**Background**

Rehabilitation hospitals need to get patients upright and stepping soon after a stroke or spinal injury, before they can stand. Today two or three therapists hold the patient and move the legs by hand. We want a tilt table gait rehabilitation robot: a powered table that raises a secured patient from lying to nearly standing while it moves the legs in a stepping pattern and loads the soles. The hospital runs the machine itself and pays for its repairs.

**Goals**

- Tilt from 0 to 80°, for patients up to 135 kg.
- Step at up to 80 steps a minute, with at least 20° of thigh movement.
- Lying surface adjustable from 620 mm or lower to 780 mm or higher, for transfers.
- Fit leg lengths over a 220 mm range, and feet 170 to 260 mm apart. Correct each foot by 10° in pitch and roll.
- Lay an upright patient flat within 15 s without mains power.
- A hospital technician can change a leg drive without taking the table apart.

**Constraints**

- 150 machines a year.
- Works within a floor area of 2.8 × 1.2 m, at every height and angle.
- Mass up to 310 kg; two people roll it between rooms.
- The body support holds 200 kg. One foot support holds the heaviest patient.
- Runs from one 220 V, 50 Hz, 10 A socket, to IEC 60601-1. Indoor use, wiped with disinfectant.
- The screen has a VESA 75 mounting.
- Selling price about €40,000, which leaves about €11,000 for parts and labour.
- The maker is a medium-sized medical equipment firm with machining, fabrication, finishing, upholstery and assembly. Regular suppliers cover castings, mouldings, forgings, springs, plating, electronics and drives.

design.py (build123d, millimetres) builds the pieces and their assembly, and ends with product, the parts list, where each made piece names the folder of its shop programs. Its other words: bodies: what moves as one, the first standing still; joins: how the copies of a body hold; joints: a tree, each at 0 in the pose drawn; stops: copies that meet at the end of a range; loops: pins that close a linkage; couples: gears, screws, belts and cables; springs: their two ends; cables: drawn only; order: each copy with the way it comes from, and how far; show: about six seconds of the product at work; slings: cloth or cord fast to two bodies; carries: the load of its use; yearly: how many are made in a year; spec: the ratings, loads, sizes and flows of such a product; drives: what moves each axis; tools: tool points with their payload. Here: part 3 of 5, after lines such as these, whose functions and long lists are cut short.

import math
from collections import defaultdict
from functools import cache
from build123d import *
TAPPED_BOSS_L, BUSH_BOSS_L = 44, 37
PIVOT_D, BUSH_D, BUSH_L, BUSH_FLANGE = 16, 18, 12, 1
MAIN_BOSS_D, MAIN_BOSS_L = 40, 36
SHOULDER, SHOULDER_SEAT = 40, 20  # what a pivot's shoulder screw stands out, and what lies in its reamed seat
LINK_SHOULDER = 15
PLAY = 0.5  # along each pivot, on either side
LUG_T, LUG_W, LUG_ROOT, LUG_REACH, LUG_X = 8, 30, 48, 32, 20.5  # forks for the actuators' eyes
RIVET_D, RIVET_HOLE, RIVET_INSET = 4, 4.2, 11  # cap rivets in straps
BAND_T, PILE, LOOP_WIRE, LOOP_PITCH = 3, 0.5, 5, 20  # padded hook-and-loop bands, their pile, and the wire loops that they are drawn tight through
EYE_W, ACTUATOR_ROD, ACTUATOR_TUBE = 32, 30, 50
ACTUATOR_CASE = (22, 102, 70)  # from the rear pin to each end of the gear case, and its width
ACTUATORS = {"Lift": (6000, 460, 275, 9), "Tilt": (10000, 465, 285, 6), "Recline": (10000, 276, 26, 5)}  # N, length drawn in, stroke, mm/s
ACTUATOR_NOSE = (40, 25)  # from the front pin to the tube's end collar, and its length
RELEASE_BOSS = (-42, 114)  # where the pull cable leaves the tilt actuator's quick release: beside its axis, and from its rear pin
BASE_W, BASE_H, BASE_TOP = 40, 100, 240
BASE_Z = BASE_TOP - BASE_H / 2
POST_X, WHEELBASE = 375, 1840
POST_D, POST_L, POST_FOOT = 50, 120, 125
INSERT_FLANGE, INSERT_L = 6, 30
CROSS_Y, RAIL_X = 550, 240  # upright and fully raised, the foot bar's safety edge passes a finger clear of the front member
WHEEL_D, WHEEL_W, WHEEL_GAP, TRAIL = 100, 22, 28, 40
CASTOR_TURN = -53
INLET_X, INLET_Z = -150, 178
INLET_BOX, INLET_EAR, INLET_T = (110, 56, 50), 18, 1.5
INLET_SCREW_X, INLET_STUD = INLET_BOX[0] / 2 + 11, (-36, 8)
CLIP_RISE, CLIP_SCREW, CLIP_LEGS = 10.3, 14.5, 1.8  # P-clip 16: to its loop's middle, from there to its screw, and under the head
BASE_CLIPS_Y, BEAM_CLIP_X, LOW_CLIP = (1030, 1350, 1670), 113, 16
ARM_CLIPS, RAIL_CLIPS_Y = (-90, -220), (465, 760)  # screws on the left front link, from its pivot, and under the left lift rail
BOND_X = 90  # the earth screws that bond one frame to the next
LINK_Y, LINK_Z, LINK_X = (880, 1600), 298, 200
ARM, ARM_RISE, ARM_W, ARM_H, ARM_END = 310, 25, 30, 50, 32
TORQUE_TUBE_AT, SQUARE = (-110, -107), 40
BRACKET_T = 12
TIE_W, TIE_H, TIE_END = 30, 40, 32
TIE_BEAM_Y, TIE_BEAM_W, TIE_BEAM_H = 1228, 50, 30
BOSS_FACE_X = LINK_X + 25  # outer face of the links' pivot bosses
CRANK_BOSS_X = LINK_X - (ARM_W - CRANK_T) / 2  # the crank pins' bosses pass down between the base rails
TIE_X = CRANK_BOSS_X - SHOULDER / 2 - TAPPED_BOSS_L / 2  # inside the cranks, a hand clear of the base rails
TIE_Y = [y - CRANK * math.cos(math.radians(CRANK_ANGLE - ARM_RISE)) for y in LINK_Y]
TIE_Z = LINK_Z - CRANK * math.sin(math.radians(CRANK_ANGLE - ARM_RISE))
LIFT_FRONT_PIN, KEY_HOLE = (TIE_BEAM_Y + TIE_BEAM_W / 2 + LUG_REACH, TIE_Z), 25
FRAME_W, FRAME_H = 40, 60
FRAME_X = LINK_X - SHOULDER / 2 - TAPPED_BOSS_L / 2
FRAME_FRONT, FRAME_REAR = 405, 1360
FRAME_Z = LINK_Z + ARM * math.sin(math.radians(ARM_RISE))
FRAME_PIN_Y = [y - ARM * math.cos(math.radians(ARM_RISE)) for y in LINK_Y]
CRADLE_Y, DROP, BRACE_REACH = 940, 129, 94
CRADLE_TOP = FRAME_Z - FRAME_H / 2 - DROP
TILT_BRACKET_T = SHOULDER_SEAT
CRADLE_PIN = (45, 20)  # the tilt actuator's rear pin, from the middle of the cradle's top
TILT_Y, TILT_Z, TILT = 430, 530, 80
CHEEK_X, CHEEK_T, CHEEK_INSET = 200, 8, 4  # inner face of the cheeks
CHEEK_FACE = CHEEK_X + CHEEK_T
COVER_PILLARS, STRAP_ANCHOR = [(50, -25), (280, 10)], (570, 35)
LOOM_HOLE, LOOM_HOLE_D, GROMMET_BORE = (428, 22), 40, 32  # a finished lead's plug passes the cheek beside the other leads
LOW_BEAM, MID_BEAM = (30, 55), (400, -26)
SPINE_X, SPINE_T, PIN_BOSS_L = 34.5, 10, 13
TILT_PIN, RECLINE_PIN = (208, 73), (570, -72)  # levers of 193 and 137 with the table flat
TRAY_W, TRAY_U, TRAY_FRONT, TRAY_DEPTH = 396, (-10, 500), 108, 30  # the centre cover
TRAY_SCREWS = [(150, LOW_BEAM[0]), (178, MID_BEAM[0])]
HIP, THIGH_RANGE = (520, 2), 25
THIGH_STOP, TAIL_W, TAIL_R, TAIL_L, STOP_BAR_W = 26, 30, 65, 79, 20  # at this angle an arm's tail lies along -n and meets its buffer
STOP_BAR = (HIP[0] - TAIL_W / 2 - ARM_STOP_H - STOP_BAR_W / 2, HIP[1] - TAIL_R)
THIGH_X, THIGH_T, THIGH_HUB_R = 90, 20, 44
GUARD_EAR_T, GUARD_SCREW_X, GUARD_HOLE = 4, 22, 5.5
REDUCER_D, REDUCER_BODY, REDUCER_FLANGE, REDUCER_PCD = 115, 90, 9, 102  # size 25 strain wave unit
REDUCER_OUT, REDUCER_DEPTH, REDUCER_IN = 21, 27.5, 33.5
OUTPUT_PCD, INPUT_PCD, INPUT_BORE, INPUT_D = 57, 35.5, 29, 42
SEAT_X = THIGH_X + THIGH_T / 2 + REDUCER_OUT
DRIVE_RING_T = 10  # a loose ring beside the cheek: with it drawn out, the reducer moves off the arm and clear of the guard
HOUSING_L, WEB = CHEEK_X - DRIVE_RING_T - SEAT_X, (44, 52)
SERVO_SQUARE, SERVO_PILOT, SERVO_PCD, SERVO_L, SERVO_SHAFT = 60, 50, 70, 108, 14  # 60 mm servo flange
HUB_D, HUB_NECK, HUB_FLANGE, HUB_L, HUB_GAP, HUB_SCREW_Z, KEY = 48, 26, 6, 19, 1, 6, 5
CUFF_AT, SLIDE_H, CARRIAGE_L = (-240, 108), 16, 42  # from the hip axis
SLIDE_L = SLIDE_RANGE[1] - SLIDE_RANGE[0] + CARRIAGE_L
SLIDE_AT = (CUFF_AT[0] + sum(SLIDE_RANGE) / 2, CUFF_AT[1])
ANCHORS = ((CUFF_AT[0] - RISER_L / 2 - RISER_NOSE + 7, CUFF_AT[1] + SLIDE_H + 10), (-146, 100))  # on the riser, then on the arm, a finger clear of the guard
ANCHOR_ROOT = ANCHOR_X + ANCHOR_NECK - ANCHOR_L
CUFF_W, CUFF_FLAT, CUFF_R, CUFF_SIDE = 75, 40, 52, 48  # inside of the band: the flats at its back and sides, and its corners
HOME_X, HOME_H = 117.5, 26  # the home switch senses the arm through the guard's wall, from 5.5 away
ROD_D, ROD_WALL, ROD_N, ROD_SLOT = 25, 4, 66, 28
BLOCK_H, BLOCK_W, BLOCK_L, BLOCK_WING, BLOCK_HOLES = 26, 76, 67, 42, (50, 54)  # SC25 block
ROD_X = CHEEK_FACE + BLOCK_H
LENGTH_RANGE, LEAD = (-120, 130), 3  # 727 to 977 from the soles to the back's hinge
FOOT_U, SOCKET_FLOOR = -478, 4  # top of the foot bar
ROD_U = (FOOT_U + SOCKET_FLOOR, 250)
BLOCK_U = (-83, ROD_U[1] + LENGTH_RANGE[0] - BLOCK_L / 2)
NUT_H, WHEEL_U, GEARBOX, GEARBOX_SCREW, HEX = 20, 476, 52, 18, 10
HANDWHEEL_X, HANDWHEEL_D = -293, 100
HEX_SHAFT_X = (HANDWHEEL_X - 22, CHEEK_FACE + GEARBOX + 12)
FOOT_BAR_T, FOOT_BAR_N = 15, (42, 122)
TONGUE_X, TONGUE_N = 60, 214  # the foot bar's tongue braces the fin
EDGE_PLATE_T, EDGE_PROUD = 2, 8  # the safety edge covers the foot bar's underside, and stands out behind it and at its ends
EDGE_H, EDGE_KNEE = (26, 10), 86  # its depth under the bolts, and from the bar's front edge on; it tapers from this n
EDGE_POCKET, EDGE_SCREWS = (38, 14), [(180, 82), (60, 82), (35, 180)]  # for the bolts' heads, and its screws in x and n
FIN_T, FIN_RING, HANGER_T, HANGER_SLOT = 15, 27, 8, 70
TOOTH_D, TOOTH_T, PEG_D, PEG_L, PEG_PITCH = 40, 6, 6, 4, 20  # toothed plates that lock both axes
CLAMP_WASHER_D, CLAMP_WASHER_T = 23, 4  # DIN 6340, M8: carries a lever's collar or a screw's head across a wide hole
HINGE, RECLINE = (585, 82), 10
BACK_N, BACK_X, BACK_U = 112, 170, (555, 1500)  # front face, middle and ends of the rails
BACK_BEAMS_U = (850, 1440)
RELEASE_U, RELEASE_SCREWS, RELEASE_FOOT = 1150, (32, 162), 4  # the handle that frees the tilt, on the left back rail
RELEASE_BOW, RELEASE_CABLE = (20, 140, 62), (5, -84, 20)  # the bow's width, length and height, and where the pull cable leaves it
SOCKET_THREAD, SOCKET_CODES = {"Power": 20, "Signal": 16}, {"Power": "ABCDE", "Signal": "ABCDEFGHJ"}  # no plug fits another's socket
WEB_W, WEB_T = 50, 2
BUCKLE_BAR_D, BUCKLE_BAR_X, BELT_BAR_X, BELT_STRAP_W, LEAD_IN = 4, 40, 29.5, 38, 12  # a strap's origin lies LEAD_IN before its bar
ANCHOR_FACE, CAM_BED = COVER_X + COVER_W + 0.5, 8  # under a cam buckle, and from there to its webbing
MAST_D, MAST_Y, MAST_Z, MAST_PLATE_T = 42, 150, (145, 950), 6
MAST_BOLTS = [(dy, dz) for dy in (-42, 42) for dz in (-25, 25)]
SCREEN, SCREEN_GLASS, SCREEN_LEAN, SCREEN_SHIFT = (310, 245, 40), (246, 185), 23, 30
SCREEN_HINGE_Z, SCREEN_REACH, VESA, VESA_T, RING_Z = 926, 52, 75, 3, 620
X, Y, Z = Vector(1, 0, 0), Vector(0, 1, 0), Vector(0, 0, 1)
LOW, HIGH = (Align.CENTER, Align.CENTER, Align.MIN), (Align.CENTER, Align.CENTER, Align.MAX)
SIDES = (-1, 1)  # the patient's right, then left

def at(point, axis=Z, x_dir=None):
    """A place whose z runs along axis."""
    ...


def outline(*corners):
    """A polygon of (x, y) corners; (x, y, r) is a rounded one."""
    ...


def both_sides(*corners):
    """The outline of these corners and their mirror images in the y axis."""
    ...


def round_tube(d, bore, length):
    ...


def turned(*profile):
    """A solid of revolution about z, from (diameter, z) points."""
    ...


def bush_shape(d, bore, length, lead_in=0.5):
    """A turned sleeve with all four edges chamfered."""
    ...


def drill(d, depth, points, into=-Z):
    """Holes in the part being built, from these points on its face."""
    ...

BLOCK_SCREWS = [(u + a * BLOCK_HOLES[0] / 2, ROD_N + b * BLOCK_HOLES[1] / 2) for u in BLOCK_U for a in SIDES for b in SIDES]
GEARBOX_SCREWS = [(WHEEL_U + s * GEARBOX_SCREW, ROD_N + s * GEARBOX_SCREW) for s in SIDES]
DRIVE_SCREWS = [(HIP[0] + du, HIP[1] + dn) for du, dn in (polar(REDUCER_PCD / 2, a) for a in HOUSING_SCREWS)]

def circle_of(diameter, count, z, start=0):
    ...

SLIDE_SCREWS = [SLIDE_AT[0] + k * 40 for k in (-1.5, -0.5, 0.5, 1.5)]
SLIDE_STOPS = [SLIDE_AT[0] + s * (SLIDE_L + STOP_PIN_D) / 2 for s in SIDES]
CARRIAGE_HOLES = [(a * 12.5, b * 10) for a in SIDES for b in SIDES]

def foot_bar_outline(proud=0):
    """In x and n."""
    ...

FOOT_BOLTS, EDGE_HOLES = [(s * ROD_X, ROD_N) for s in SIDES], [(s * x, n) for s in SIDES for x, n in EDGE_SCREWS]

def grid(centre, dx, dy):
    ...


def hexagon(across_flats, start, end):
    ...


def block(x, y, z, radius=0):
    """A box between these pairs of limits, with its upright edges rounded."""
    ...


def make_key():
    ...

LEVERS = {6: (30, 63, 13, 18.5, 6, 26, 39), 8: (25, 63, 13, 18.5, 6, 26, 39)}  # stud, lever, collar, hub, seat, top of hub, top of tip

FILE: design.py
def make_lever_handle(d):
    _, reach, collar, hub, seat, top, tip = LEVERS[d]
    with BuildPart() as handle:
        add(turned((collar, seat), (hub, seat), (hub - 1, top - 1), (hub - 3, top), (0, top), (0, seat + 8), (collar, seat + 8)))
        with BuildSketch(Plane.XZ):
            add(outline((collar / 2 + 0.5, top - 11), (reach, tip - 6, 2), (reach, tip, 2), (collar / 2 + 0.5, top - 2)))
        extrude(amount=0.3 * hub, both=True)
    return handle.part


# ---------------------------------------------------------------- castors, from the floor under the stem
CASTOR_TOP = POST_FOOT - INSERT_FLANGE
WHEEL_AXLE_D, TYRE_T = 10, 9


def make_castor_stem():
    return turned((0, CASTOR_TOP - 40), (16, CASTOR_TOP - 40), (16, CASTOR_TOP - 8), (42, CASTOR_TOP - 8), (42, CASTOR_TOP), (12, CASTOR_TOP), (12, CASTOR_TOP + 24), (11, CASTOR_TOP + 25), (0, CASTOR_TOP + 25))


def make_castor_fork():
    """The hood between the wheels, with their axle."""
    r, top = WHEEL_D / 2, CASTOR_TOP - 8
    with BuildPart() as fork:
        with BuildSketch(Plane.XZ):
            with Locations((TRAIL, r)):
                Circle(r - 5)
            add(outline((-18, top), (-18, r + 8, 15), (TRAIL, r - 20), (TRAIL, top - 14), (16, top)))
        extrude(amount=WHEEL_GAP / 2 - 1, both=True)
        with Locations((0, 0, top)):
            Cylinder(21, 9, align=HIGH)
        with Locations((TRAIL, 0, r)):
            Cylinder(WHEEL_AXLE_D / 2, WHEEL_GAP + WHEEL_W, rotation=(90, 0, 0))
        drill(16.1, 32, [(0, 0, top)])
    return fork.part


def make_castor_pedal():
    x, z = TRAIL + WHEEL_D / 2 - 5, WHEEL_D / 2
    with BuildPart() as pedal:
        with BuildSketch(Plane.XZ):
            add(outline((x, z - 8), (x + 30, z - 12, 2), (x + 30, z - 4, 2), (x + 10, z + 2), (x + 18, z + 22, 2), (x + 10, z + 25, 2), (x, z + 8)))
        extrude(amount=WHEEL_GAP / 2 - 1, both=True)
    return pedal.part


def make_castor_wheel():
    d = WHEEL_D - 2 * TYRE_T
    return turned((WHEEL_AXLE_D + 0.1, -0.9), (d, -0.9), (d, WHEEL_W), (d - 14, WHEEL_W + 2), (0, WHEEL_W + 3), (0, WHEEL_W / 2 + 0.1), (WHEEL_AXLE_D + 0.1, WHEEL_W / 2 + 0.1))


def make_castor_tyre():
    with BuildPart() as tyre:
        add(round_tube(WHEEL_D, WHEEL_D - 2 * TYRE_T, WHEEL_W))
        fillet(tyre.edges().filter_by(GeomType.CIRCLE).group_by(SortBy.RADIUS)[-1], 5)
    return tyre.part


# ---------------------------------------------------------------- linear actuators, along z from the rear pin, which lies along y
def tube_neck(z, way):
    """The ribbed end by which the gear case, or the collar, holds the tube"""
    bore = ACTUATOR_ROD + 0.1
    return turned(*[(d, z + way * dz) for d, dz in ((bore, 0), (38, 0), (38, 6), (44, 6), (44, 10), (bore, 10))])


def make_actuator_case():
    """Rear eye, worm gear case and motor."""
    start, end, width = ACTUATOR_CASE
    with BuildPart() as case:
        with BuildSketch(Plane.XZ):
            Circle(15)
            Rectangle(30, start, align=(Align.CENTER, Align.MIN))
            Circle(6.1, mode=Mode.SUBTRACT)
        extrude(amount=EYE_W / 2, both=True)
        add(block((-width / 2, width / 2), (-width / 2, width / 2), (start, end), 18))
        with Locations(at((38, -width / 2, (start + end) / 2), Y)):
            add(turned((0, 0), (40, 0), (44, 2), (44, width), (60, width), (60, width + 84), (52, width + 90), (20, width + 90), (18, width + 95), (0, width + 95)))
        add(tube_neck(end, -1), mode=Mode.SUBTRACT)
    return case.part


def make_release_case():
    """The same with a quick release: a pull cable parts the screw from the worm wheel, and a centrifugal brake lets it run in at 30 mm/s"""
    (_, end, width), (y, tip) = ACTUATOR_CASE, RELEASE_BOSS
    with BuildPart() as case:
        add(make_actuator_case())
        add(block((-12, 12), (y - 7, -width / 2), (end - 28, end)))
        with Locations((0, y, end)):
            Cylinder(4.5, tip - end, align=LOW)
    return case.part


def make_release_lever():
    """Lies inside the bow; a thumb catch keeps it from being squeezed by mistake."""
    width, length, _ = RELEASE_BOW
    return block((4, width - 4), (8 - length / 2, length / 2 - 30), (16, 26), 3)


def make_release_handle():
    """A bow on two feet, which stand on z = 0"""
    (width, length, height), (dx, dy) = RELEASE_BOW, RELEASE_SCREWS
    with BuildPart() as handle:
        with BuildSketch(Plane.YZ):
            add(both_sides((length / 2, 0), (length / 2, height, 22)))
            add(both_sides((length / 2 - 16, 0), (length / 2 - 16, height - 16, 8)), mode=Mode.SUBTRACT)
        extrude(amount=width)
        for s in SIDES:
            add(block((-dx / 2 - 8, dx / 2 + 8), sorted((s * (length / 2 - 18), s * (dy / 2 + 8))), (0, RELEASE_FOOT), 2))
        with Locations(at(RELEASE_CABLE, Y)):
            Cylinder(4.5, -RELEASE_CABLE[1] - length / 2, align=LOW)
        add(make_release_lever(), mode=Mode.SUBTRACT)
        drill(5.5, RELEASE_FOOT, [(x, y, RELEASE_FOOT) for x, y in grid((0, 0), dx, dy)])
    return handle.part


def make_actuator_tube(name):
    start, end, bore = ACTUATOR_CASE[1], ACTUATORS[name][1] - sum(ACTUATOR_NOSE), ACTUATOR_ROD + 0.1
    with BuildPart() as tube:
        add(turned((0, start), (ACTUATOR_TUBE, start), (ACTUATOR_TUBE, end), (bore, end), (bore, start + 5), (0, start + 5)))
        add([tube_neck(start, -1), tube_neck(end, 1)])
    return tube.part


def make_actuator_collar(name):
    start, end, bore = ACTUATORS[name][1] - sum(ACTUATOR_NOSE), ACTUATORS[name][1] - ACTUATOR_NOSE[0], ACTUATOR_ROD + 0.1
    with BuildPart() as collar:
        add(turned((bore, start), (ACTUATOR_TUBE, start), (ACTUATOR_TUBE, end - 4), (ACTUATOR_TUBE - 8, end), (bore, end)))
        add(tube_neck(start, 1), mode=Mode.SUBTRACT)
    return collar.part


def make_actuator_rod(name):
    """Drawn fully in."""
    pin = ACTUATORS[name][1]
    with BuildPart() as rod:
        with Locations((0, 0, ACTUATOR_CASE[1] + 5)):
            Cylinder(ACTUATOR_ROD / 2, pin - ACTUATOR_CASE[1] - 25, align=LOW)
        with BuildSketch(Plane.XZ):
            with Locations((0, pin)):
                Circle(14)
                Rectangle(28, 22, align=(Align.CENTER, Align.MAX))
                Circle(6.1, mode=Mode.SUBTRACT)
        extrude(amount=EYE_W / 2, both=True)
    return rod.part


# ---------------------------------------------------------------- thigh drive units
SERVO_FLANGE, SERVO_REACH = 7, 30
OUTPUT_D, HOLLOW_D = 76, 35


def make_reducer_housing():
    room, bore, pilot = OUTPUT_D + 0.9, HOLLOW_D + 0.9, REDUCER_BODY - 0.03  # h7
    with BuildPart() as case:
        add(turned((bore, -REDUCER_DEPTH), (REDUCER_BODY - 1.6, -REDUCER_DEPTH), (pilot, 0.8 - REDUCER_DEPTH), (pilot, 0), (REDUCER_D, 0), (REDUCER_D, REDUCER_FLANGE),
                   (REDUCER_BODY, REDUCER_FLANGE), (REDUCER_BODY, REDUCER_OUT - 1), (room, REDUCER_OUT - 1), (room, 2), (bore, 2)))
        drill(4.5, REDUCER_FLANGE, circle_of(REDUCER_PCD, 12, REDUCER_FLANGE))
    return case.part


def make_reducer_output():
    with BuildPart() as disc:
        add(turned((HOLLOW_D + 0.9, 2.05), (OUTPUT_D, 2.05), (OUTPUT_D, REDUCER_OUT - 0.5), (OUTPUT_D - 1, REDUCER_OUT), (HOLLOW_D + 0.9, REDUCER_OUT)))
        drill(4, 6, circle_of(OUTPUT_PCD, 12, REDUCER_OUT))
    return disc.part


def make_reducer_input():
    with BuildPart() as shaft:
        add(turned((INPUT_BORE, -REDUCER_IN), (INPUT_D, -REDUCER_IN), (INPUT_D, -REDUCER_DEPTH - 0.4), (HOLLOW_D, -REDUCER_DEPTH - 0.4), (HOLLOW_D, REDUCER_OUT + 1), (INPUT_BORE, REDUCER_OUT + 1)))
        drill(3, 4.5, circle_of(INPUT_PCD, 6, -REDUCER_IN), Z)
    return shaft.part


SERVO_PLUGS = (-52, -96)  # power and encoder, along the motor


def make_servo_motor():
    """The flange's face is at z = 0; the corners are relieved for the screws."""
    half = SERVO_SQUARE / 2
    with BuildPart() as motor:
        add(block((-half, half), (-half, half), (-SERVO_L, 0), 4))
        with BuildSketch(Plane.XY.offset(-SERVO_FLANGE)):
            with GridLocations(SERVO_SQUARE - 1, SERVO_SQUARE - 1, 2, 2):
                RectangleRounded(21, 21, 5)
        extrude(amount=-SERVO_L, mode=Mode.SUBTRACT)
        Cylinder(SERVO_PILOT / 2 - 0.01, 3, align=LOW)
        drill(5.5, SERVO_FLANGE, circle_of(SERVO_PCD, 4, 0, 45))
        drill(SERVO_SHAFT + 0.1, 23, [(0, 0, 3)])
        drill(30.2, 45.2, [(0, 0, -14.9)])  # the rotor's room
        for z in SERVO_PLUGS:
            add(block((-half - 1.5, -half), (-9, 9), (z - 7, z + 7)))
    return motor.part


def make_servo_shaft():
    with BuildPart() as shaft:
        add(turned((0, -60), (30, -60), (30, -15), (SERVO_SHAFT - 0.02, -15), (SERVO_SHAFT - 0.02, SERVO_REACH - 0.5), (SERVO_SHAFT - 1, SERVO_REACH), (0, SERVO_REACH)))
        add(make_key(), mode=Mode.SUBTRACT)
    return shaft.part


def rail_section(play):
    with BuildSketch(Plane.YZ) as section:
        add(both_sides((7.5 + play, 0), (7.5 + play, 5.5 + play), (6.3 + play, 6.7), (7.5 + play, 7.9 - play), (7.5 + play, 10 + play)))
    return section.sketch


def make_cuff_rail():
    with BuildPart() as rail:
        extrude(rail_section(0), amount=SLIDE_L / 2, dir=X, both=True)
        with Locations(*[(du - SLIDE_AT[0], 0, 10) for du in SLIDE_SCREWS]):
            CounterBoreHole(1.75, 3, 4.5)
    return rail.part


def make_cuff_carriage():
    with BuildPart() as carriage:
        add(block((-CARRIAGE_L / 2, CARRIAGE_L / 2), (-16, 16), (4, SLIDE_H)))
        extrude(rail_section(0.05), amount=CARRIAGE_L, dir=X, both=True, mode=Mode.SUBTRACT)
        drill(3, 4, [(along, across, SLIDE_H) for across, along in CARRIAGE_HOLES])
    return carriage.part


def make_home_switch():
    """Senses toward -x."""
    with BuildPart() as switch:
        add(block((-12, 15), (-9, 9), (0, HOME_H), 1.5))
        drill(3.3, HOME_H, [(4, dy, HOME_H) for dy in (-5.5, 5.5)])
    return switch.part

# ---------------------------------------------------------------- leg length units, along z
def make_guide_bush():
    """Its base lies at x = -BLOCK_H."""
    with BuildPart() as bush:
        with BuildSketch():
            add(outline(*[(x - BLOCK_H, s * y) for s in SIDES for x, y in ((0, BLOCK_W / 2), (BLOCK_WING, BLOCK_W / 2), (BLOCK_WING, 20), (51.5, 13))[::-s]]))
            Circle(ROD_D / 2 + 0.05, mode=Mode.SUBTRACT)
        extrude(amount=BLOCK_L / 2, both=True)
        drill(7, BLOCK_WING, [(-BLOCK_H, b * BLOCK_HOLES[1] / 2, a * BLOCK_HOLES[0] / 2) for a in SIDES for b in SIDES], X)
    return bush.part


SLEEVE_D, SPINDLE_D, NUT_SPIGOT = 18, 14, 20
SPINDLE_END, SPINDLE_STOP = 95 - WHEEL_U, ROD_U[1] + NUT_H + LENGTH_RANGE[1] - WHEEL_U
THRUST_D, THRUST_Z = 24, (-21, -14)  # the screw's thrust collar, inside the case


def make_gearbox_case():
    half = GEARBOX / 2
    with BuildPart() as case:
        Box(GEARBOX, GEARBOX, GEARBOX)
        fillet(case.edges().filter_by(Axis.X), 3)
        drill(SLEEVE_D + 0.1, GEARBOX, [(-half, 0, 0)], X)
        drill(12.1, half, [(0, 0, -half)], Z)
        drill(THRUST_D + 0.1, THRUST_Z[1] - THRUST_Z[0] + 0.1, [(0, 0, THRUST_Z[0] - 0.05)], Z)
        drill(6.6, GEARBOX, [(-half, -s * GEARBOX_SCREW, s * GEARBOX_SCREW) for s in SIDES], X)
    return case.part


def make_gearbox_sleeve():
    with BuildPart() as sleeve:
        Cylinder(SLEEVE_D / 2, GEARBOX)
        add(hexagon(HEX + 0.1, -GEARBOX, GEARBOX), mode=Mode.SUBTRACT)
    return sleeve.part


def make_lead_screw():
    top, face = -SLEEVE_D / 2 - 0.5, -GEARBOX / 2 - 0.05
    return turned((0, SPINDLE_END), (SPINDLE_D - 3, SPINDLE_END), (SPINDLE_D, SPINDLE_END + 1.5), (SPINDLE_D, SPINDLE_STOP), (26, SPINDLE_STOP), (26, SPINDLE_STOP + 10),
                  (SPINDLE_D, SPINDLE_STOP + 10), (SPINDLE_D, face), (12, face), (12, THRUST_Z[0]), (THRUST_D, THRUST_Z[0]), (THRUST_D, THRUST_Z[1]), (12, THRUST_Z[1]), (12, top), (0, top))


def make_lead_nut():
    with BuildPart() as nut:
        add(hexagon(30, 0, NUT_H))
        Cylinder(10, NUT_SPIGOT, align=HIGH)
        Hole(SPINDLE_D / 2 + 0.05)
    return nut.part


COLLAR_D, COLLAR_L, HANDWHEEL_HUB = 22, 12, 24


def make_shaft_collar():
    with BuildPart() as collar:
        Cylinder(COLLAR_D / 2, COLLAR_L, align=LOW)
        add(hexagon(HEX + 0.1, 0, COLLAR_L), mode=Mode.SUBTRACT)
        drill(5, COLLAR_D / 2, [(0, 0, COLLAR_L / 2)], Y)
    return collar.part


def make_handwheel():
    """A dished wheel with a crank handle on its rim."""
    rim = HANDWHEEL_D / 2 - 8
    with BuildPart() as wheel:
        add(turned((0, 0), (26, 0), (30, 14), (2 * rim, 20), (2 * rim, 26), (30, HANDWHEEL_HUB), (0, HANDWHEEL_HUB + 2)))
        with Locations((0, 0, 24)):
            Torus(rim, 8)
        with Locations((rim - 2, 0, 24)):
            add(turned((0, 0), (12, 0), (12, 14), (16, 18), (20, 48), (19, 60), (13, 65), (0, 65)))
        add(hexagon(HEX + 0.1, 0, HANDWHEEL_X - HEX_SHAFT_X[0]), mode=Mode.SUBTRACT)
        drill(5, 16, [(0, 0, 6)], Y)
    return wheel.part


# ---------------------------------------------------------------- harness buckles, along x
BUCKLE_H = 12


def make_belt_buckle():
    with BuildPart() as buckle:
        add(block((-33, 33), (-22.5, 22.5), (0, 8.5), 2))
        with GridLocations(2 * BELT_BAR_X, 1, 2, 1):
            Box(12, BELT_STRAP_W + 1, 20, mode=Mode.SUBTRACT)
            with Locations((0, 0, WEB_T + BUCKLE_BAR_D / 2)):
                Cylinder(BUCKLE_BAR_D / 2, BELT_STRAP_W + 2, rotation=(90, 0, 0))
        with GridLocations(1, 50, 1, 2):
            Cylinder(9, 20, mode=Mode.SUBTRACT)
    return buckle.part


def buckle_eye(root, bar, width):
    """Two cheeks that reach from x = root to a bar for the webbing."""
    with BuildPart() as eye:
        add(block(sorted((root, bar + math.copysign(5, bar))), (-width / 2 - 3, width / 2 + 3), (0, 7), 2))
        with Locations((bar, 0, BUCKLE_BAR_D / 2)):
            Box(12, width, 20, mode=Mode.SUBTRACT)
            Cylinder(BUCKLE_BAR_D / 2 - 0.02, width + 1, rotation=(90, 0, 0))
    return eye.part


def make_buckle_frame():
    """The back of a strap buckle, with the eye that its strap is sewn round."""
    with BuildPart() as frame:
        add(block((-22, 31), (-27, 27), (0, 2.5)))
        add(buckle_eye(31, BUCKLE_BAR_X, WEB_W + 1))
    return frame.part


def make_buckle_adjuster():
    """The half that comes away; its tongue is hidden in the buckle"""
    return buckle_eye(-22, -BUCKLE_BAR_X, WEB_W + 9)


def make_cam_buckle():
    """Its bolt is at the origin; the sprung cam pinches the webbing on the bed."""
    with BuildPart() as buckle:
        extrude(outline((-14, -14, 12), (20, -29, 6), (58, -29, 3), (58, 29, 3), (20, 29, 6), (-14, 14, 12)), amount=3, dir=Z)
        add(block((24, 58), (-29, 29), (0, CAM_BED + 9), 3))
        add(block((8, 24), (-20, 20), (CAM_BED + 6, CAM_BED + 9)))  # thumb lever
        add(block((20, 60), (-WEB_W / 2 - 0.5, WEB_W / 2 + 0.5), (CAM_BED, CAM_BED + WEB_T - 0.2)), mode=Mode.SUBTRACT)
        drill(8.4, 3, [(0, 0, 3)])
    return buckle.part


def make_strap_buckle():
    with BuildPart() as buckle:
        add(block((-22, 31), (-27, 27), (2.5, BUCKLE_H), 7))
        chamfer(buckle.faces().sort_by(Axis.Z)[-1].edges(), 2)
        add(block((8, 26), (-14, 14), (BUCKLE_H - 4, BUCKLE_H), 3), mode=Mode.SUBTRACT)
    return buckle.part


def make_buckle_button():
    return block((8, 26), (-14, 14), (BUCKLE_H - 4, BUCKLE_H + 1), 3)


def make_strap_loop():
    """Welded wire; its long sides lie along y."""
    with BuildPart() as loop:
        with BuildSketch(Plane.XZ):
            with Locations((LOOP_PITCH / 2, 0)):
                Circle(LOOP_WIRE / 2)
        sweep(path=both_sides((LOOP_PITCH / 2, -CUFF_W / 2 - 5, 5), (LOOP_PITCH / 2, CUFF_W / 2 + 5, 5)).wire())
    return loop.part


@cache
def make_cap_rivet(grip):
    """As set, with a flat cap on each side."""
    return turned((0, -0.9), (7, -0.7), (9, 0), (RIVET_D, 0), (RIVET_D, grip), (9, grip), (7, grip + 0.7), (0, grip + 0.9))


# ---------------------------------------------------------------- screen, from the middle of its back
SCREEN_PLUGS_X, SCREEN_PLUG_Z = (-12, -34, -100), 16  # serial, video and supply leads, under its lower edge


def make_screen_case():
    w, h, depth = SCREEN
    with BuildPart() as case:
        add(block((-w / 2, w / 2), (-h / 2, h / 2), (0, depth), 5))
        chamfer(case.faces().sort_by(Axis.Z)[0].edges(), 4)
        fillet(case.faces().sort_by(Axis.Z)[-1].edges(), 2)
        with Locations((0, 0, depth)):
            Box(SCREEN_GLASS[0] + 3, SCREEN_GLASS[1] + 3, 5, align=HIGH, mode=Mode.SUBTRACT)
        drill(4, 8, [(x, y, 0) for x, y in grid((0, 0), VESA, VESA)], Z)  # VESA 75, M4
        for x in SCREEN_PLUGS_X:
            add(block((x - 7, x + 7), (-h / 2 - 14, -h / 2), (SCREEN_PLUG_Z - 5, SCREEN_PLUG_Z + 5), 2))
    return case.part


def make_screen_glass():
    w, h = SCREEN_GLASS
    return block((-w / 2, w / 2), (-h / 2, h / 2), (SCREEN[2] - 5, SCREEN[2] - 2))


def make_screen_button():
    return turned((0, 0), (14, 0), (13, 1.2), (0, 1.5))


# ---------------------------------------------------------------- electric units, standing on z = 0
def supply(size, holes, d, depth):
    """An enclosed supply with its terminal strip at the -y end."""
    w, length, height = size
    with BuildPart() as unit:
        add(block((-w / 2, w / 2), (-length / 2, length / 2), (0, height)))
        add(block((8 - w / 2, w / 2 - 8), (-length / 2, 14 - length / 2), (14, height)), mode=Mode.SUBTRACT)
        drill(d, depth, [(x, y, 0) for x, y in grid((0, 0), *holes)], Z)
    return unit.part


def make_servo_supply():
    return supply((124, 225, 41), (50, 150), 4, 5)


def make_logic_supply():
    return supply((99, 82, 30), (74, 62), 3, 5)


def flanged_unit(size, holes):
    """A case on a 3 mm foot, which reaches out to its screws."""
    (w, length, height), (dx, dy) = size, holes
    foot = max(w, dx + 12) / 2, max(length, dy + 12) / 2
    with BuildPart() as unit:
        add(block((-w / 2, w / 2), (-length / 2, length / 2), (0, height), 3))
        add(block((-foot[0], foot[0]), (-foot[1], foot[1]), (0, 3), 3))
        drill(4.5, 3, [(x, y, 3) for x, y in grid((0, 0), dx, dy)])
    return unit.part


def make_actuator_supply():
    return flanged_unit((100, 200, 48), (80, 216))


def make_control_box():
    return flanged_unit((98, 76, 34), (112, 0))


def make_servo_driver():
    return flanged_unit((98, 76, 34), (112, 0))


def make_contactor():
    return flanged_unit((45, 58, 46), (0, 72))


def make_terminal_block():
    return flanged_unit((56, 30, 20), (70, 0))


def make_earth_tag(d):
    with BuildPart() as tag:
        Cylinder(d, 0.8, align=LOW)
        add(block((-2, 2), (-16, 0), (0, 0.8)))
        add(block((-2.5, 2.5), (-18, -d - 3), (0, 5)))
        Hole(d / 2 + 0.15)
    return tag.part


INLET_SOCKET_X, PLUG_L = -13, 38


def make_mains_inlet():
    """The panel's outside is at z = 0."""
    with BuildPart() as inlet:
        add(block((-25.75, 25.75), (-15.5, 15.5), (0, 3), 2))
        add(block((-23.7, 23.7), (-13.7, 13.7), (-24, 0), 1.5))
        for s in SIDES:
            add(block((-6, 6), sorted((s * 13.7, s * 14.2)), (-INLET_T - 3, -INLET_T)))
        for y in (-7, 0, 7):
            add(block((-2.4, 2.4), (y - 0.4, y + 0.4), (-33, -24)))
        add(block((INLET_SOCKET_X - 8, INLET_SOCKET_X + 8), (-12, 12), (-14, 3), 2), mode=Mode.SUBTRACT)
        add(block((8, 21), (-10, 10), (3, 6), 1))  # rocker
    return inlet.part


def make_cord_connector():
    with BuildPart() as connector:
        add(block((-8.02, 8.02), (-12.02, 12.02), (-14, 4), 2))
        add(block((-10, 10), (-15, 15), (4, 34), 4))
        add(turned((0, 34), (14, 34), (10, 54), (0, 54)))
    return connector.part


def make_mains_plug():
    """Lies on the floor with its cord toward +x."""
    with BuildPart() as plug:
        add(block((-30, 0), (-18, 18), (0, 30), 6))
        for y, z in ((-7, 10), (7, 10), (0, 22)):
            add(block((-48, -30), (y - 0.75, y + 0.75), (z - 3, z + 3)))
    return plug.part


def make_gland():
    with BuildPart() as gland:
        add(turned((0, -7), (16, -7), (16, 0), (19, 0), (19, 16), (13, 23), (0, 23)))
        add(hexagon(19, 0, 5.5))
        Hole(4.5)
    return gland.part


def panel_nut(d, flats, height):
    with BuildPart() as nut:
        add(hexagon(flats, 0, height))
        Hole(d / 2)
    return nut.part


def make_gland_nut():
    return panel_nut(16, 22, 5)


def coding_keys(kind, code, play=0):
    """A wide key, and a narrow one whose angle from it is the code."""
    r, codes = SOCKET_THREAD[kind] / 2 - 2, SOCKET_CODES[kind]
    turn = 360 * (codes.index(code) + 1) / (len(codes) + 1)
    return [block((r - 2 - play, r), (-half - play, half + play), (2, 9)).rotate(Axis.Z, angle) for half, angle in ((1, 0), (0.5, turn))]


def make_panel_socket(kind, code):
    """The panel's outside is at z = 0."""
    d = SOCKET_THREAD[kind]
    with BuildPart() as socket:
        add(turned((0, -14), (d - 6, -14), (d - 6, -10), (d, -10), (d, 0), (d + 4, 0), (d + 4, 2), (d, 2), (d, 9), (d - 5, 9), (d - 5, 2), (0, 2)))
        add(coding_keys(kind, code))
    return socket.part


def make_cable_plug(kind, code):
    """Drawn in its socket's frame, with its ring screwed home."""
    d = SOCKET_THREAD[kind]
    with BuildPart() as plug:
        add(turned((0, 2.5), (d - 5.2, 2.5), (d - 5.2, 9), (d, 9), (d, 3), (d + 3, 3), (d + 3, 15), (d - 2, 15), (d - 2, 30), (d - 7, PLUG_L), (0, PLUG_L)))
        add(coding_keys(kind, code, 0.15), mode=Mode.SUBTRACT)
    return plug.part


def make_socket_nut(d):
    return panel_nut(d, d + 3, 3)


def make_ferrite():
    return bush_shape(14, 5, 26, 1.5)


def make_stop_body():
    """The panel's outside is at z = 0, with the contact blocks behind it."""
    with BuildPart() as body:
        add(turned((0, -22), (22, -22), (22, 0), (29.5, 0), (29.5, 11), (14, 11), (14, 0), (0, 0)))
        add(block((-8, 8), (-7, 7), (-47, -22)))
    return body.part


def make_stop_button():
    return turned((0, 5), (14, 5), (14, 20), (30, 20), (40, 27), (40, 34), (30, 38), (0, 39))


def make_stop_nut():
    return panel_nut(22, 27, 6)


def make_edge_rail():
    """The safety edge's carrier plate."""
    with BuildPart() as rail:
        extrude(foot_bar_outline(), amount=EDGE_PLATE_T, dir=Z)
        for d, points in ((5.5, EDGE_HOLES), (EDGE_POCKET[0], FOOT_BOLTS)):
            drill(d, EDGE_PLATE_T, points, Z)
    return rail.part


def make_safety_edge():
    """A foam bumper, sold cut to outline and bonded to its plate, that switches wherever its skin is pressed."""
    (deep, thin), (rear, front) = EDGE_H, FOOT_BAR_N
    with BuildPart() as edge:
        extrude(foot_bar_outline(EDGE_PROUD), amount=deep, dir=Z)
        with BuildSketch(Plane.YZ):
            add(outline((rear - EDGE_PROUD, EDGE_PLATE_T), (TONGUE_N, EDGE_PLATE_T), (TONGUE_N, thin), (front, thin), (EDGE_KNEE, deep, 20), (rear - EDGE_PROUD, deep, 8)))
        extrude(amount=2 * ROD_X, both=True, mode=Mode.INTERSECT)
        drill(*EDGE_POCKET, FOOT_BOLTS, Z)
        drill(11, deep, EDGE_HOLES, Z)
    return edge.part


HANDSET = (56, 160, 22)


def make_handset():
    w, length, height = HANDSET
    with BuildPart() as handset:
        add(block((-w / 2, w / 2), (-length / 2, length / 2), (0, height), 14))
        fillet(handset.faces().sort_by(Axis.Z)[-1].edges(), 5)
        with Locations((0, 10, height)):
            with GridLocations(22, 30, 2, 3):
                Cylinder(7.5, 1, align=LOW)
    return handset.part


# ---------------------------------------------------------------- putting it together
PLACES, BODIES, JOINS = defaultdict(list), defaultdict(list), []
TABLE = Pos(0, TILT_Y, TILT_Z) * Rot(TILT, 0, 0)
U, N = Y, Z  # on the table
HAND = {-1: "right", 1: "left"}


def xyz(vector):
    return [round(c, 3) + 0.0 for c in Vector(vector)]


def side(x, y, z, turn=0):
    """The place of a piece that is drawn as seen from the side."""
    return at((x, y, z), X, Y) * Rot(0, 0, turn)


class Stage:
    """A run of assembly steps. Its copies belong to one body and are placed in one frame."""

    def __init__(self, body, frame=Location(), steps=None):
        self.body, self.frame, self.steps = body, frame, [] if steps is None else steps

    def on(self, body=None, place=Location()):
        return Stage(body or self.body, self.frame * place, self.steps)

    def bench(self, body=None, place=Location()):
        """For a group that is built aside."""
        return Stage(body or self.body, self.frame * place)

    def point(self, *point):
        return xyz((self.frame * Pos(*point)).position)

    def way(self, way):
        return xyz((self.frame * Pos(way)).position - self.frame.position)

    def copy(self, piece, place=Location(), **joins):
        PLACES[piece].append(self.frame * place)
        name = f"{piece}-{len(PLACES[piece])}"
        BODIES[self.body].append(name)
        JOINS.extend([name, other, kind] for kind, others in joins.items() for other in ([others] if isinstance(others, str) else others))
        return name

    def step(self, names, way=Z, travel=40):
        self.steps.append({"put": names, "from": self.way(way), "travel": travel} if self.steps else {"put": names})

    def put(self, piece, place=Location(), way=None, travel=40, **joins):
        """One copy; it comes along its own z unless a way is given."""
        name = self.copy(piece, place, **joins)
        self.step([name], way or Plane(place).z_dir, travel)
        return name

    def screws(self, piece, points, axis=Z, travel=None):
        """Screws whose heads look along axis. Those of pivots, axles, pistons and drives go in with medium thread-locker."""
        names = [self.copy(piece, at(point, axis)) for point in points]
        self.step(names, axis, travel or int(piece.split("x")[-1]) + 25 * piece.startswith("Shoulder") + 2)
        return names

    def thread(self, piece, place=Location(), **joins):
        """Webbing, or what it is threaded through."""
        name = self.copy(piece, place, **joins)
        self.steps.append({"put": [name], "in_place": "threaded"})
        return name

    def rivets(self, grip, places, through):
        for place in places:
            self.put(f"Cap rivet {grip}", place, travel=grip + 3, stake=through)

    def buckle(self):
        """A red buckle on webbing that lies on z = 0; gives its frame and its adjuster."""
        names = [self.copy(piece, Pos(0, 0, WEB_T)) for piece in ("Buckle frame", "Buckle adjuster", "Strap buckle", "Buckle button")]
        self.step(names)
        return names[:2]

    def take(self, name, group, way=Z, travel=100, path=None, **more):
        first = not self.steps
        self.steps.append({"group": name, "steps": group.steps})
        how = {} if first else {"path": [self.way(move) for move in path]} if path else {"from": self.way(way), "travel": travel}
        self.steps.append({"put": ["@" + name], **how, **more})

    def boss(self, piece, length, x, y, z, weld):
        """A pivot boss, welded in with its middle at x; its seat looks outward."""
        out = X * math.copysign(1, x)
        return self.put(piece, at(Vector(x, y, z) + out * (length / 2), -out), out, length + 5, weld=weld)

    def bushes(self, piece, boss, length, x, y, z):
        return [self.put(piece, at((x + s * length / 2, y, z), s * X), travel=20, press=boss) for s in SIDES]

    def lugs(self, piece, y, z, turn, weld):
        """A fork for an actuator's eye."""
        return [self.put(piece, side(s * LUG_X, y, z, turn), s * X, 15, weld=weld) for s in SIDES]

    def pin(self, y, z, length=50):
        self.screws(f"Shoulder screw 12x{length}", [(-length / 2, y, z)], X)
        self.put("Lock nut M10", at((-length / 2, y, z), -X), travel=18)

    def earth(self, place, d=4):
        """A ring tag on bare metal, under a screw of its own."""
        tag = self.on(place=place)
        tag.put(f"Earth tag M{d}")
        tag.screws(f"Button screw M{d}x{2 * d - 2}", [(0, 0, 0.8)])
        return tag

    def earth_stud(self, place, t):
        """The same on the inside of thin sheet, with a lock nut."""
        tag = self.on(place=place * Pos(0, 0, t))
        tag.screws("Button screw M4x10", [(0, 0, -t)], -Z)
        tag.put("Earth tag M4", travel=15)
        tag.put("Lock nut M4", Pos(0, 0, 0.8), travel=15)
        return tag

    def gland(self, place, t):
        self.put("Gland", place, travel=12)
        self.put("Gland nut", place * at((0, 0, -t), -Z, X), travel=8)

    def clip(self, place):
        self.put("Cable clip", place, travel=20)
        self.on(place=place).screws("Cap screw M5x8", [(CLIP_SCREW, 0, CLIP_LEGS)])
        return self.on(place=place * Pos(0, 0, CLIP_RISE))

    def tooth_plates(self, place, press, body):
        """A pair on the fork; gives the plate that turns with body."""
        pair = self.on(place=place)
        names = [pair.copy("Fixed tooth plate", press=press), pair.on(body).copy("Turning tooth plate", at((0, 0, 2 * TOOTH_T), -Z, X))]
        pair.step(names, Z, 15)
        return names[1]

    def lever(self, piece, place, travel):
        lever = self.on(place=place)
        lever.step([lever.copy(f"{piece} stud"), lever.copy(piece)], Z, travel)

    def ankle_lock(self, place):
        """The lever presses a washer on the lug's face, 2 mm beyond the pin's end, and so draws the toothed plates together."""
        self.put("Clamp washer", place, travel=10)
        self.lever("Tilt lever", place * Pos(0, 0, CLAMP_WASHER_T), 32)

    def pivots(self, piece, x, y, z):
        """A shoulder screw on each side, in a seat whose mouth is at x."""
        return [self.screws(piece, [(s * (x - SHOULDER_SEAT), y, z)], s * X)[0] for s in SIDES]


def actuator(stage, name, rear, front, motor_side, way):
    """Puts a linear actuator between two pins; gives its place and how far its rod is out."""
    span = Vector(0, *front) - Vector(0, *rear)
    place, out = at((0, *rear), span, X.cross(span) * motor_side), span.length - ACTUATORS[name][1]
    housing, rod = stage.on(f"{name.lower()} actuator", place), stage.on(f"{name.lower()} rod", place)
    stage.step([*(housing.copy(f"{name} actuator {part}") for part in ("case", "tube", "collar")), rod.copy(f"{name} actuator rod", Pos(0, 0, out))], way, 120)
    return housing, out


robot = Stage("base")

# The base is MIG welded, then powder coated.
base = robot.bench()
front_member = base.put("Front member", Pos(0, CROSS_Y, BASE_Z))
legs = [base.put("Screen leg", at((-POST_X, 0, BASE_Z), Z, Y), -X, 60, weld=front_member), base.put("Base leg", at((POST_X, 0, BASE_Z), -Z, Y), X, 60, weld=front_member)]
base.step([base.copy("Bolt sleeve", at((-POST_X - BASE_W / 2, MAST_Y + dy, BASE_Z + dz), X), weld=legs[0]) for dy, dz in MAST_BOLTS], -X, 45)
base_rails = [base.put("Base rail", at((s * RAIL_X, 0, BASE_Z), Z, Y), Y, weld=front_member) for s in SIDES]
rear_member = base.put("Rear member", Pos(0, WHEELBASE, BASE_Z), Y, weld=base_rails)
CORNERS = [(s * POST_X, y) for y in (0, WHEELBASE) for s in SIDES]
posts = [base.put("Castor post", Pos(*corner, POST_FOOT), travel=130, weld=tube) for corner, tube in zip(CORNERS, [*legs, rear_member, rear_member])]
for corner, post in zip(CORNERS, posts):
    base.put("Castor insert", Pos(*corner, CASTOR_TOP), -Z, weld=post)
BRACKET_X = BOSS_FACE_X + PLAY + BUSH_FLANGE
brackets = {(s, y): base.put("Link bracket", side(s * (BRACKET_X + BRACKET_T / 2), y, LINK_Z), Z, weld=rail) for s, rail in zip(SIDES, base_rails) for y in LINK_Y}
LIFT_REAR_PIN = (WHEELBASE, BASE_TOP - BASE_H - LUG_REACH)
base.lugs("Actuator lug", *LIFT_REAR_PIN, 180, rear_member)
robot.take("base frame", base)
for (s, y), bracket in brackets.items():
    robot.put("Pivot bush", at((s * BRACKET_X, y, LINK_Z), -s * X), travel=20, press=bracket)
for corner, post in zip(CORNERS, posts):
    robot.put("Post cap", Pos(*corner, POST_FOOT + POST_L), press=post)
for y in BASE_CLIPS_Y:
    robot.clip(at((RAIL_X + BASE_W / 2, y, BASE_Z - CLIP_SCREW), X, Z))
tags = {"base": robot.earth(at((BOND_X, CROSS_Y + BASE_W / 2, BASE_Z), Y, -X), 5)}

# Mains inlet, behind the rear member.
REAR_FACE = WHEELBASE + BASE_W / 2
tags["inlet"] = robot.earth(at((INLET_X - 35, REAR_FACE, INLET_Z), Y, -Z), 5)
inlet = robot.bench(place=at((INLET_X, REAR_FACE + INLET_BOX[2], INLET_Z), -Y, X))
inlet_box = inlet.put("Inlet box")
INLET_AT = at((15, 0, 0), -Z, -X)
mains_inlet = inlet.put("Mains inlet", INLET_AT, snap=inlet_box)
tags["inlet box"] = inlet.earth_stud(Pos(INLET_STUD) * Rot(0, 0, 90), INLET_T)
inlet.gland(at((-25, -INLET_BOX[1] / 2, 2 * INLET_T + 22), -Y, X), INLET_T)
robot.take("inlet", inlet, Y, 30)
robot.screws("Button screw M5x8", [(INLET_X + s * INLET_SCREW_X, REAR_FACE + INLET_T, INLET_Z) for s in SIDES], Y)
connector = robot.on(place=inlet.frame * INLET_AT * Pos(INLET_SOCKET_X, 0, 0))
connector.put("Cord connector", press=mains_inlet)  # plugged in by hand
PLUG_AT = (-560, 1700, 0)
robot.put("Mains plug", Pos(PLUG_AT) * Rot(0, 0, -60))

# Two welded bell cranks, tied together between the base rails.
links, clips = {}, {}
for end, y, tip_y, tie_y in zip(("front", "rear"), LINK_Y, FRAME_PIN_Y, TIE_Y):
    link = links[end] = robot.bench(f"{end} link")
    tube_place = Pos(0, y, LINK_Z) * Rot(-ARM_RISE, 0, 0) * Pos(0, *TORQUE_TUBE_AT)
    tube = link.put("Torque tube", tube_place)
    fittings = []
    for s in SIDES:
        place = side(s * LINK_X, y, LINK_Z, -ARM_RISE)
        crank = link.put("Crank plate", place, s * X, weld=tube)
        arm = link.put("Link arm", place, s * X, weld=crank)
        link.boss("Tapped boss", TAPPED_BOSS_L, s * (BOSS_FACE_X - TAPPED_BOSS_L / 2), y, LINK_Z, arm)
        eyes = ((s * LINK_X, tip_y, FRAME_Z), arm), ((s * CRANK_BOSS_X, tie_y, TIE_Z), crank)
        fittings.append((place, arm, [(link.boss("Bush boss", BUSH_BOSS_L, *point, weld), point) for point, weld in eyes]))
    for place, arm, bosses in fittings:
        for boss, point in bosses:
            link.bushes("Pivot bush", boss, BUSH_BOSS_L, *point)
        for x, way in ((ARM_END, X), (-ARM - ARM_END, -X)):
            link.put("Plug 50x30", place * at((x, 0, 0), way, Y), press=arm)
    if end == "front":  # the mains lead runs up this link
        tags["link"] = link.earth(tube_place * at((BOND_X, -SQUARE / 2, 0), -Y, Z))
        for x in ARM_CLIPS:
            clips["link", x] = link.clip(place * Pos(x, CLIP_SCREW - 8, ARM_W / 2) * Rot(0, 0, -90))
    robot.take(f"{end} link", link, Z, 260)
    robot.on(f"{end} link").pivots(f"Shoulder screw 16x{LINK_SHOULDER + SHOULDER_SEAT}", BOSS_FACE_X, y, LINK_Z)

tie = robot.bench("tie frame")
tie_beam = tie.put("Tie beam", Pos(0, TIE_BEAM_Y, TIE_Z))
tie.lugs("Actuator lug", *LIFT_FRONT_PIN, -90, tie_beam)
tie_bars = {s: tie.put(piece, side(s * TIE_X, TIE_Y[0], TIE_Z), s * X, weld=tie_beam) for s, piece in zip(SIDES, ("Tie bar", "Left tie bar"))}
for s, bar in tie_bars.items():
    for y in TIE_Y:
        tie.boss("Tapped boss", TAPPED_BOSS_L, s * TIE_X, y, TIE_Z, bar)
for s, bar in tie_bars.items():
    for way, y in zip(SIDES, TIE_Y):
        tie.put("Plug 40x30", at((s * TIE_X, y + way * TIE_END, TIE_Z), way * Y, Z), press=bar)
robot.take("tie frame", tie, -Z, 50)
for y in TIE_Y:
    robot.on("tie frame").pivots("Shoulder screw 16x60", TIE_X + TAPPED_BOSS_L / 2, y, TIE_Z)
lift_actuator, LIFT_OUT = actuator(robot, "Lift", LIFT_REAR_PIN, LIFT_FRONT_PIN, -1, -Z)
robot.pin(*LIFT_REAR_PIN)
robot.on("tie frame").pin(*LIFT_FRONT_PIN)
castors = []
for k, corner in enumerate(CORNERS, 1):
    castor = robot.on(f"castor {k}", Pos(*corner) * Rot(0, 0, CASTOR_TURN))
    wheels = [castor.on(f"castor {k} {HAND[s]} wheel", at((TRAIL, s * WHEEL_GAP / 2, WHEEL_D / 2), s * Y)) for s in SIDES]
    castor.step([castor.on("base").copy("Castor stem"), castor.copy("Castor fork"), castor.copy("Castor pedal"), *(wheel.copy(f"Castor {part}") for wheel in wheels for part in ("wheel", "tyre"))], -Z, 30)
    castors.append((castor, wheels))

# The lift frame, with the cradle for the tilt actuator.
lift = robot.bench("lift frame")
FRAME_UNDER, FRAME_HALF = FRAME_Z - FRAME_H / 2, FRAME_X + FRAME_W / 2
BEAM_PLACES = [Pos(0, FRAME_FRONT - FRAME_W / 2, FRAME_Z) * Rot(90, 0, 0), Pos(0, CRADLE_Y, CRADLE_TOP - FRAME_W / 2)]
lift_beams, lift_rails, drop_posts = [lift.put("Lift beam", BEAM_PLACES[0])], {}, []
for s in SIDES:
    rail = lift_rails[s] = lift.put("Lift rail", side(s * FRAME_X, 0, FRAME_Z), Y, weld=lift_beams[0])
    drop_posts.append(lift.put("Drop post", at((s * FRAME_X, CRADLE_Y, FRAME_UNDER), X, -Z), -Z, weld=rail))
    lift.put("Drop brace", side(s * FRAME_X, CRADLE_Y + (FRAME_H + BRACE_REACH) / 2, FRAME_UNDER - BRACE_REACH / 2, -135), s * X, 50, weld=[rail, drop_posts[-1]])
    tilt_bracket = lift.put("Tilt bracket", side(s * (FRAME_HALF + TILT_BRACKET_T / 2), TILT_Y, TILT_Z), s * X, weld=rail)
    lift.put("Tilt nut", at((s * FRAME_HALF, TILT_Y, TILT_Z), -s * X), weld=tilt_bracket)
    for y in FRAME_PIN_Y:
        lift.boss("Tapped boss", TAPPED_BOSS_L, s * FRAME_X, y, FRAME_Z, rail)
lift_beams.append(lift.put("Lift beam", BEAM_PLACES[1], -Z, weld=drop_posts))
TILT_REAR_PIN = (CRADLE_Y + CRADLE_PIN[0], CRADLE_TOP + CRADLE_PIN[1])
lift.lugs("Cradle lug", *TILT_REAR_PIN, 0, lift_beams[1])
for s, rail in lift_rails.items():
    lift.put("Plug 60x40", at((s * FRAME_X, FRAME_REAR, FRAME_Z), Y, Z), press=rail)
    for beam, place in zip(lift_beams, BEAM_PLACES):
        lift.put("Plug 60x40", place * at((s * FRAME_HALF, 0, 0), s * X, Y), press=beam)
    lift.put("Table buffer", Pos(s * FRAME_X, TILT_Y + MID_BEAM[0], FRAME_Z + FRAME_H / 2), travel=15)
tags["lift frame"] = lift.earth(at((BOND_X, FRAME_FRONT, FRAME_Z), Y, Z))
clips["across"] = lift.clip(at((FRAME_X, RAIL_CLIPS_Y[0] + CLIP_SCREW, FRAME_UNDER), -Z, -Y))
clips["along"] = lift.clip(at((FRAME_X - CLIP_SCREW, RAIL_CLIPS_Y[1], FRAME_UNDER), -Z, X))
robot.take("lift frame", lift, Z, 260)
for y in FRAME_PIN_Y:
    robot.on("lift frame").pivots("Shoulder screw 16x60", FRAME_X + TAPPED_BOSS_L / 2, y, FRAME_Z)
tilt_actuator, TILT_OUT = actuator(robot, "Tilt", TILT_REAR_PIN, tuple((TABLE * Pos(0, *TILT_PIN)).position)[1:], -1, Z)
robot.on("lift frame").pin(*TILT_REAR_PIN)

# The leg section's frame.
table = robot.on("table", TABLE)
frame = table.bench()
TILT_FACE, HINGE_FACE = FRAME_HALF + TILT_BRACKET_T, BACK_X + TAPPED_BOSS_L / 2
LOW_TOP, MID_TOP = LOW_BEAM[1] + FRAME_W / 2, MID_BEAM[1] + SQUARE / 2
low_beam = frame.put("Low beam", Pos(0, *LOW_BEAM))
spines = [frame.put("Spine plate", side(s * SPINE_X, 0, 0), U, weld=low_beam) for s in SIDES]
for s, spine in zip(SIDES, spines):
    for pin in (TILT_PIN, RECLINE_PIN):
        frame.put("Pin boss", at((s * (SPINE_X - SPINE_T / 2), *pin), -s * X), N, 70, weld=spine)
mid_beam = frame.put("Mid beam", Pos(0, *MID_BEAM), -N, weld=spines)
frame.put("Stop bar", Pos(0, *STOP_BAR), -N, weld=spines)
fittings = []
for s in SIDES:
    frame.put("Short pillar", Pos(s * TRAY_SCREWS[0][0], LOW_BEAM[0], LOW_TOP), weld=low_beam)
    frame.put("Long pillar", Pos(s * TRAY_SCREWS[1][0], MID_BEAM[0], MID_TOP), weld=mid_beam)
    cheek = frame.put("Cheek", side(s * (CHEEK_X + CHEEK_T / 2), 0, 0), s * X, weld=[low_beam, mid_beam])
    for u, n in COVER_PILLARS:
        frame.put("Side pillar", at((s * CHEEK_FACE, u, n), s * X), weld=cheek)
    frame.put("Anchor post", at((s * CHEEK_FACE, *STRAP_ANCHOR), s * X), weld=cheek)
    fittings.append((s, cheek, frame.boss("Tilt boss", MAIN_BOSS_L, s * (TILT_FACE + SHOULDER / 2), 0, 0, cheek), frame.boss("Bush boss", BUSH_BOSS_L, s * (HINGE_FACE + SHOULDER / 2), *HINGE, cheek)))
for s, cheek, tilt_boss, hinge_boss in fittings:
    frame.bushes("Tilt bush", tilt_boss, MAIN_BOSS_L, s * (TILT_FACE + SHOULDER / 2), 0, 0)
    frame.bushes("Pivot bush", hinge_boss, BUSH_BOSS_L, s * (HINGE_FACE + SHOULDER / 2), *HINGE)
    frame.put("Cheek grommet", at((s * CHEEK_FACE, *LOOM_HOLE), s * X), travel=15, snap=cheek)
    frame.put("Arm stop", Pos(s * THIGH_X, MID_BEAM[0], MID_TOP), travel=15)
    frame.put("Arm stop", at((s * THIGH_X, STOP_BAR[0] + STOP_BAR_W / 2, STOP_BAR[1]), U), travel=15)
    frame.put("Arm guard", side(s * THIGH_X, *HIP), N, 170)
    frame.screws("Button screw M5x12", [(s * THIGH_X + way * GUARD_SCREW_X, MID_BEAM[0] - SQUARE / 2 - GUARD_EAR_T, MID_BEAM[1]) for way in SIDES], -U)
    frame.put("Home switch", at((s * HOME_X, MID_BEAM[0], MID_TOP), N, s * X))
    frame.screws("Cap screw M3x30", [(s * (HOME_X + 4), MID_BEAM[0] + du, MID_TOP + HOME_H) for du in (-5.5, 5.5)])
    clips["mid", s] = frame.clip(at((s * BEAM_CLIP_X, MID_BEAM[0], MID_TOP - SQUARE), -N, -s * X))
tags["table"] = frame.earth(at((BOND_X, LOW_BEAM[0], LOW_TOP - FRAME_W), -N, U))
clips["low"] = frame.clip(at((BEAM_CLIP_X, LOW_BEAM[0] + LOW_CLIP, LOW_TOP - FRAME_W), -N, X))
table.take("leg frame", frame, N, 200)
robot.on("lift frame").pivots("Shoulder screw 20x60", TILT_FACE, TILT_Y, TILT_Z)
RECLINE_FRONT_PIN = (BACK_BEAMS_U[0], BACK_N - SQUARE - LUG_REACH)
recline_actuator, RECLINE_OUT = actuator(table, "Recline", RECLINE_PIN, RECLINE_FRONT_PIN, 1, N)
for u, n in (TILT_PIN, RECLINE_PIN):
    table.pin(u, n, 80)

# Each thigh drive is built on the bench, and lowered into its guard with the arm raised; its servo goes in last, through the cheek.
servos, thigh_units = {}, {}

for s in SIDES:
    thigh, rotor = f"{HAND[s]} thigh", f"{HAND[s]} rotor"
    bench = table.bench()
    drive = bench.on(place=at((s * SEAT_X, *HIP), s * X, U))
    reducer = drive.on(place=Rot(180, 0, 0))
    thigh_units[s] = [reducer.copy("Reducer housing"), reducer.on(thigh).copy("Reducer output"), reducer.on(rotor).copy("Reducer input")]
    reducer.step(thigh_units[s])
    drive.on(rotor).screws("Drive pin M3x10", circle_of(INPUT_PCD, 6, REDUCER_IN))
    drive.put("Drive housing", travel=50)
    reducer.screws("Cap screw M4x16", circle_of(REDUCER_PCD, 12, REDUCER_FLANGE))
    arm = bench.on(thigh, Pos(s * THIGH_X, *HIP))
    thigh_arm = arm.put("Thigh arm", side(0, 0, 0), -s * X)
    reducer.on(thigh).screws("Cap screw M4x25", circle_of(OUTPUT_PCD, 12, REDUCER_OUT + THIGH_T))
    seat = arm.on(place=at((0, *SLIDE_AT), N, U))
    seat.put("Cuff rail")
    seat.screws("Cap screw M3x12", [(du - SLIDE_AT[0], 0, 5.5) for du in SLIDE_SCREWS])
    seat.on(f"{HAND[s]} cuff").put("Cuff carriage", Pos(CUFF_AT[0] - SLIDE_AT[0], 0, 0), X, 56)
    for du in SLIDE_STOPS:
        arm.put("Dowel 5x24", Pos(0, du, SLIDE_AT[1] - 10), travel=20, press=thigh_arm)
    arm.put("Anchor pin", at((s * ANCHOR_ROOT, *ANCHORS[1]), s * X), travel=22, press=thigh_arm)
    table.put("Drive ring", at((s * (CHEEK_X - DRIVE_RING_T), *HIP), s * X, U), -s * X)
    table.take(f"{HAND[s]} thigh drive", bench, path=[50 * N - s * X, -7 * U, 150 * N], turn={"at": table.point(0, *HIP), "axis": xyz(-X), "angle": THIGH_RANGE})
    table.screws("Cap screw M6x30", [(s * CHEEK_FACE, u, n) for u, n in DRIVE_SCREWS], s * X)
    motor = servos[s] = table.bench(place=at((s * (SEAT_X + WEB[1]), *HIP), -s * X, U))
    motor.step([motor.copy("Servo motor"), motor.on(rotor).copy("Servo shaft")])
    motor.on(rotor).put("Key", way=X, travel=10)
    hub = motor.on(rotor, at((0, 0, WEB[1] - REDUCER_IN - HUB_GAP + HUB_L - HUB_FLANGE), -Z, X))
    input_hub = hub.put("Input hub", way=-Z)
    hub.screws("Set screw M4x5", [(0, SERVO_SHAFT / 2 + 5, HUB_SCREW_Z)], Y)
    hub.step([hub.copy("Drive bush", Pos(point), press=input_hub) for point in circle_of(INPUT_PCD, 6, HUB_L - HUB_FLANGE)], -Z, 25)
    table.take(f"{HAND[s]} servo", motor, s * X, 70)
    table.on(place=TABLE.inverse() * motor.frame).screws("Cap screw M5x14", circle_of(SERVO_PCD, 4, -SERVO_FLANGE, 45), -Z)

# Leg length: a rod in two self-aligning bushes and a screw jack on each side, coupled by the handwheel's shaft.
for s in SIDES:
    guide = table.bench()
    guide.on("carriage").put("Guide rod", at((s * ROD_X, ROD_U[0], ROD_N), U, X))
    for u in BLOCK_U:
        guide.put("Guide bush", at((s * ROD_X, u, ROD_N), U, s * X), travel=ROD_U[1] - u + BLOCK_L)
    jack = guide.on(place=at((s * ROD_X, WHEEL_U, ROD_N), U, X))
    jack.step([jack.copy("Gearbox case"), jack.on("handwheel").copy("Gearbox sleeve", at((0, 0, 0), X, Y)), jack.on(f"{HAND[s]} screw").copy("Lead screw"),
               jack.on("carriage").copy("Lead nut", Pos(0, 0, ROD_U[1] - WHEEL_U))], Z, 70)
    table.take(f"{HAND[s]} guide", guide, s * X, 100)
    table.screws("Cap screw M6x50", [(s * (CHEEK_FACE + BLOCK_WING), u, n) for u, n in BLOCK_SCREWS], s * X)
    table.screws("Cap screw M6x60", [(s * (CHEEK_FACE + GEARBOX), u, n) for u, n in GEARBOX_SCREWS], s * X)
shaft = table.on("handwheel", Pos(0, WHEEL_U, ROD_N))
shaft.put("Hexagon shaft", at((HEX_SHAFT_X[0], 0, 0), X, N), -X, HEX_SHAFT_X[1] - HEX_SHAFT_X[0] + 5)
for s in SIDES:
    collar = shaft.on(place=at((s * (CHEEK_FACE + GEARBOX + 0.1), 0, 0), s * X, s * N))
    collar.put("Shaft collar", travel=60)
    collar.screws("Set screw M5x6", [(0, HEX / 2 + 6, COLLAR_L / 2)], Y)
table.put("Centre cover", Pos(0, 0, TRAY_FRONT - TRAY_DEPTH), travel=60)
table.screws("Button screw M5x12", [(s * x, u, TRAY_FRONT) for s in SIDES for x, u in TRAY_SCREWS])

# The foot carriage and its two like pedals, drawn as the patient stands on them.
carriage = table.bench("carriage")
HANGER_N = FOOT_BAR_N[1] - HANGER_T / 2
foot_bar = carriage.put("Foot bar", Pos(0, FOOT_U - FOOT_BAR_T / 2, 0) * Rot(90, 0, 0))
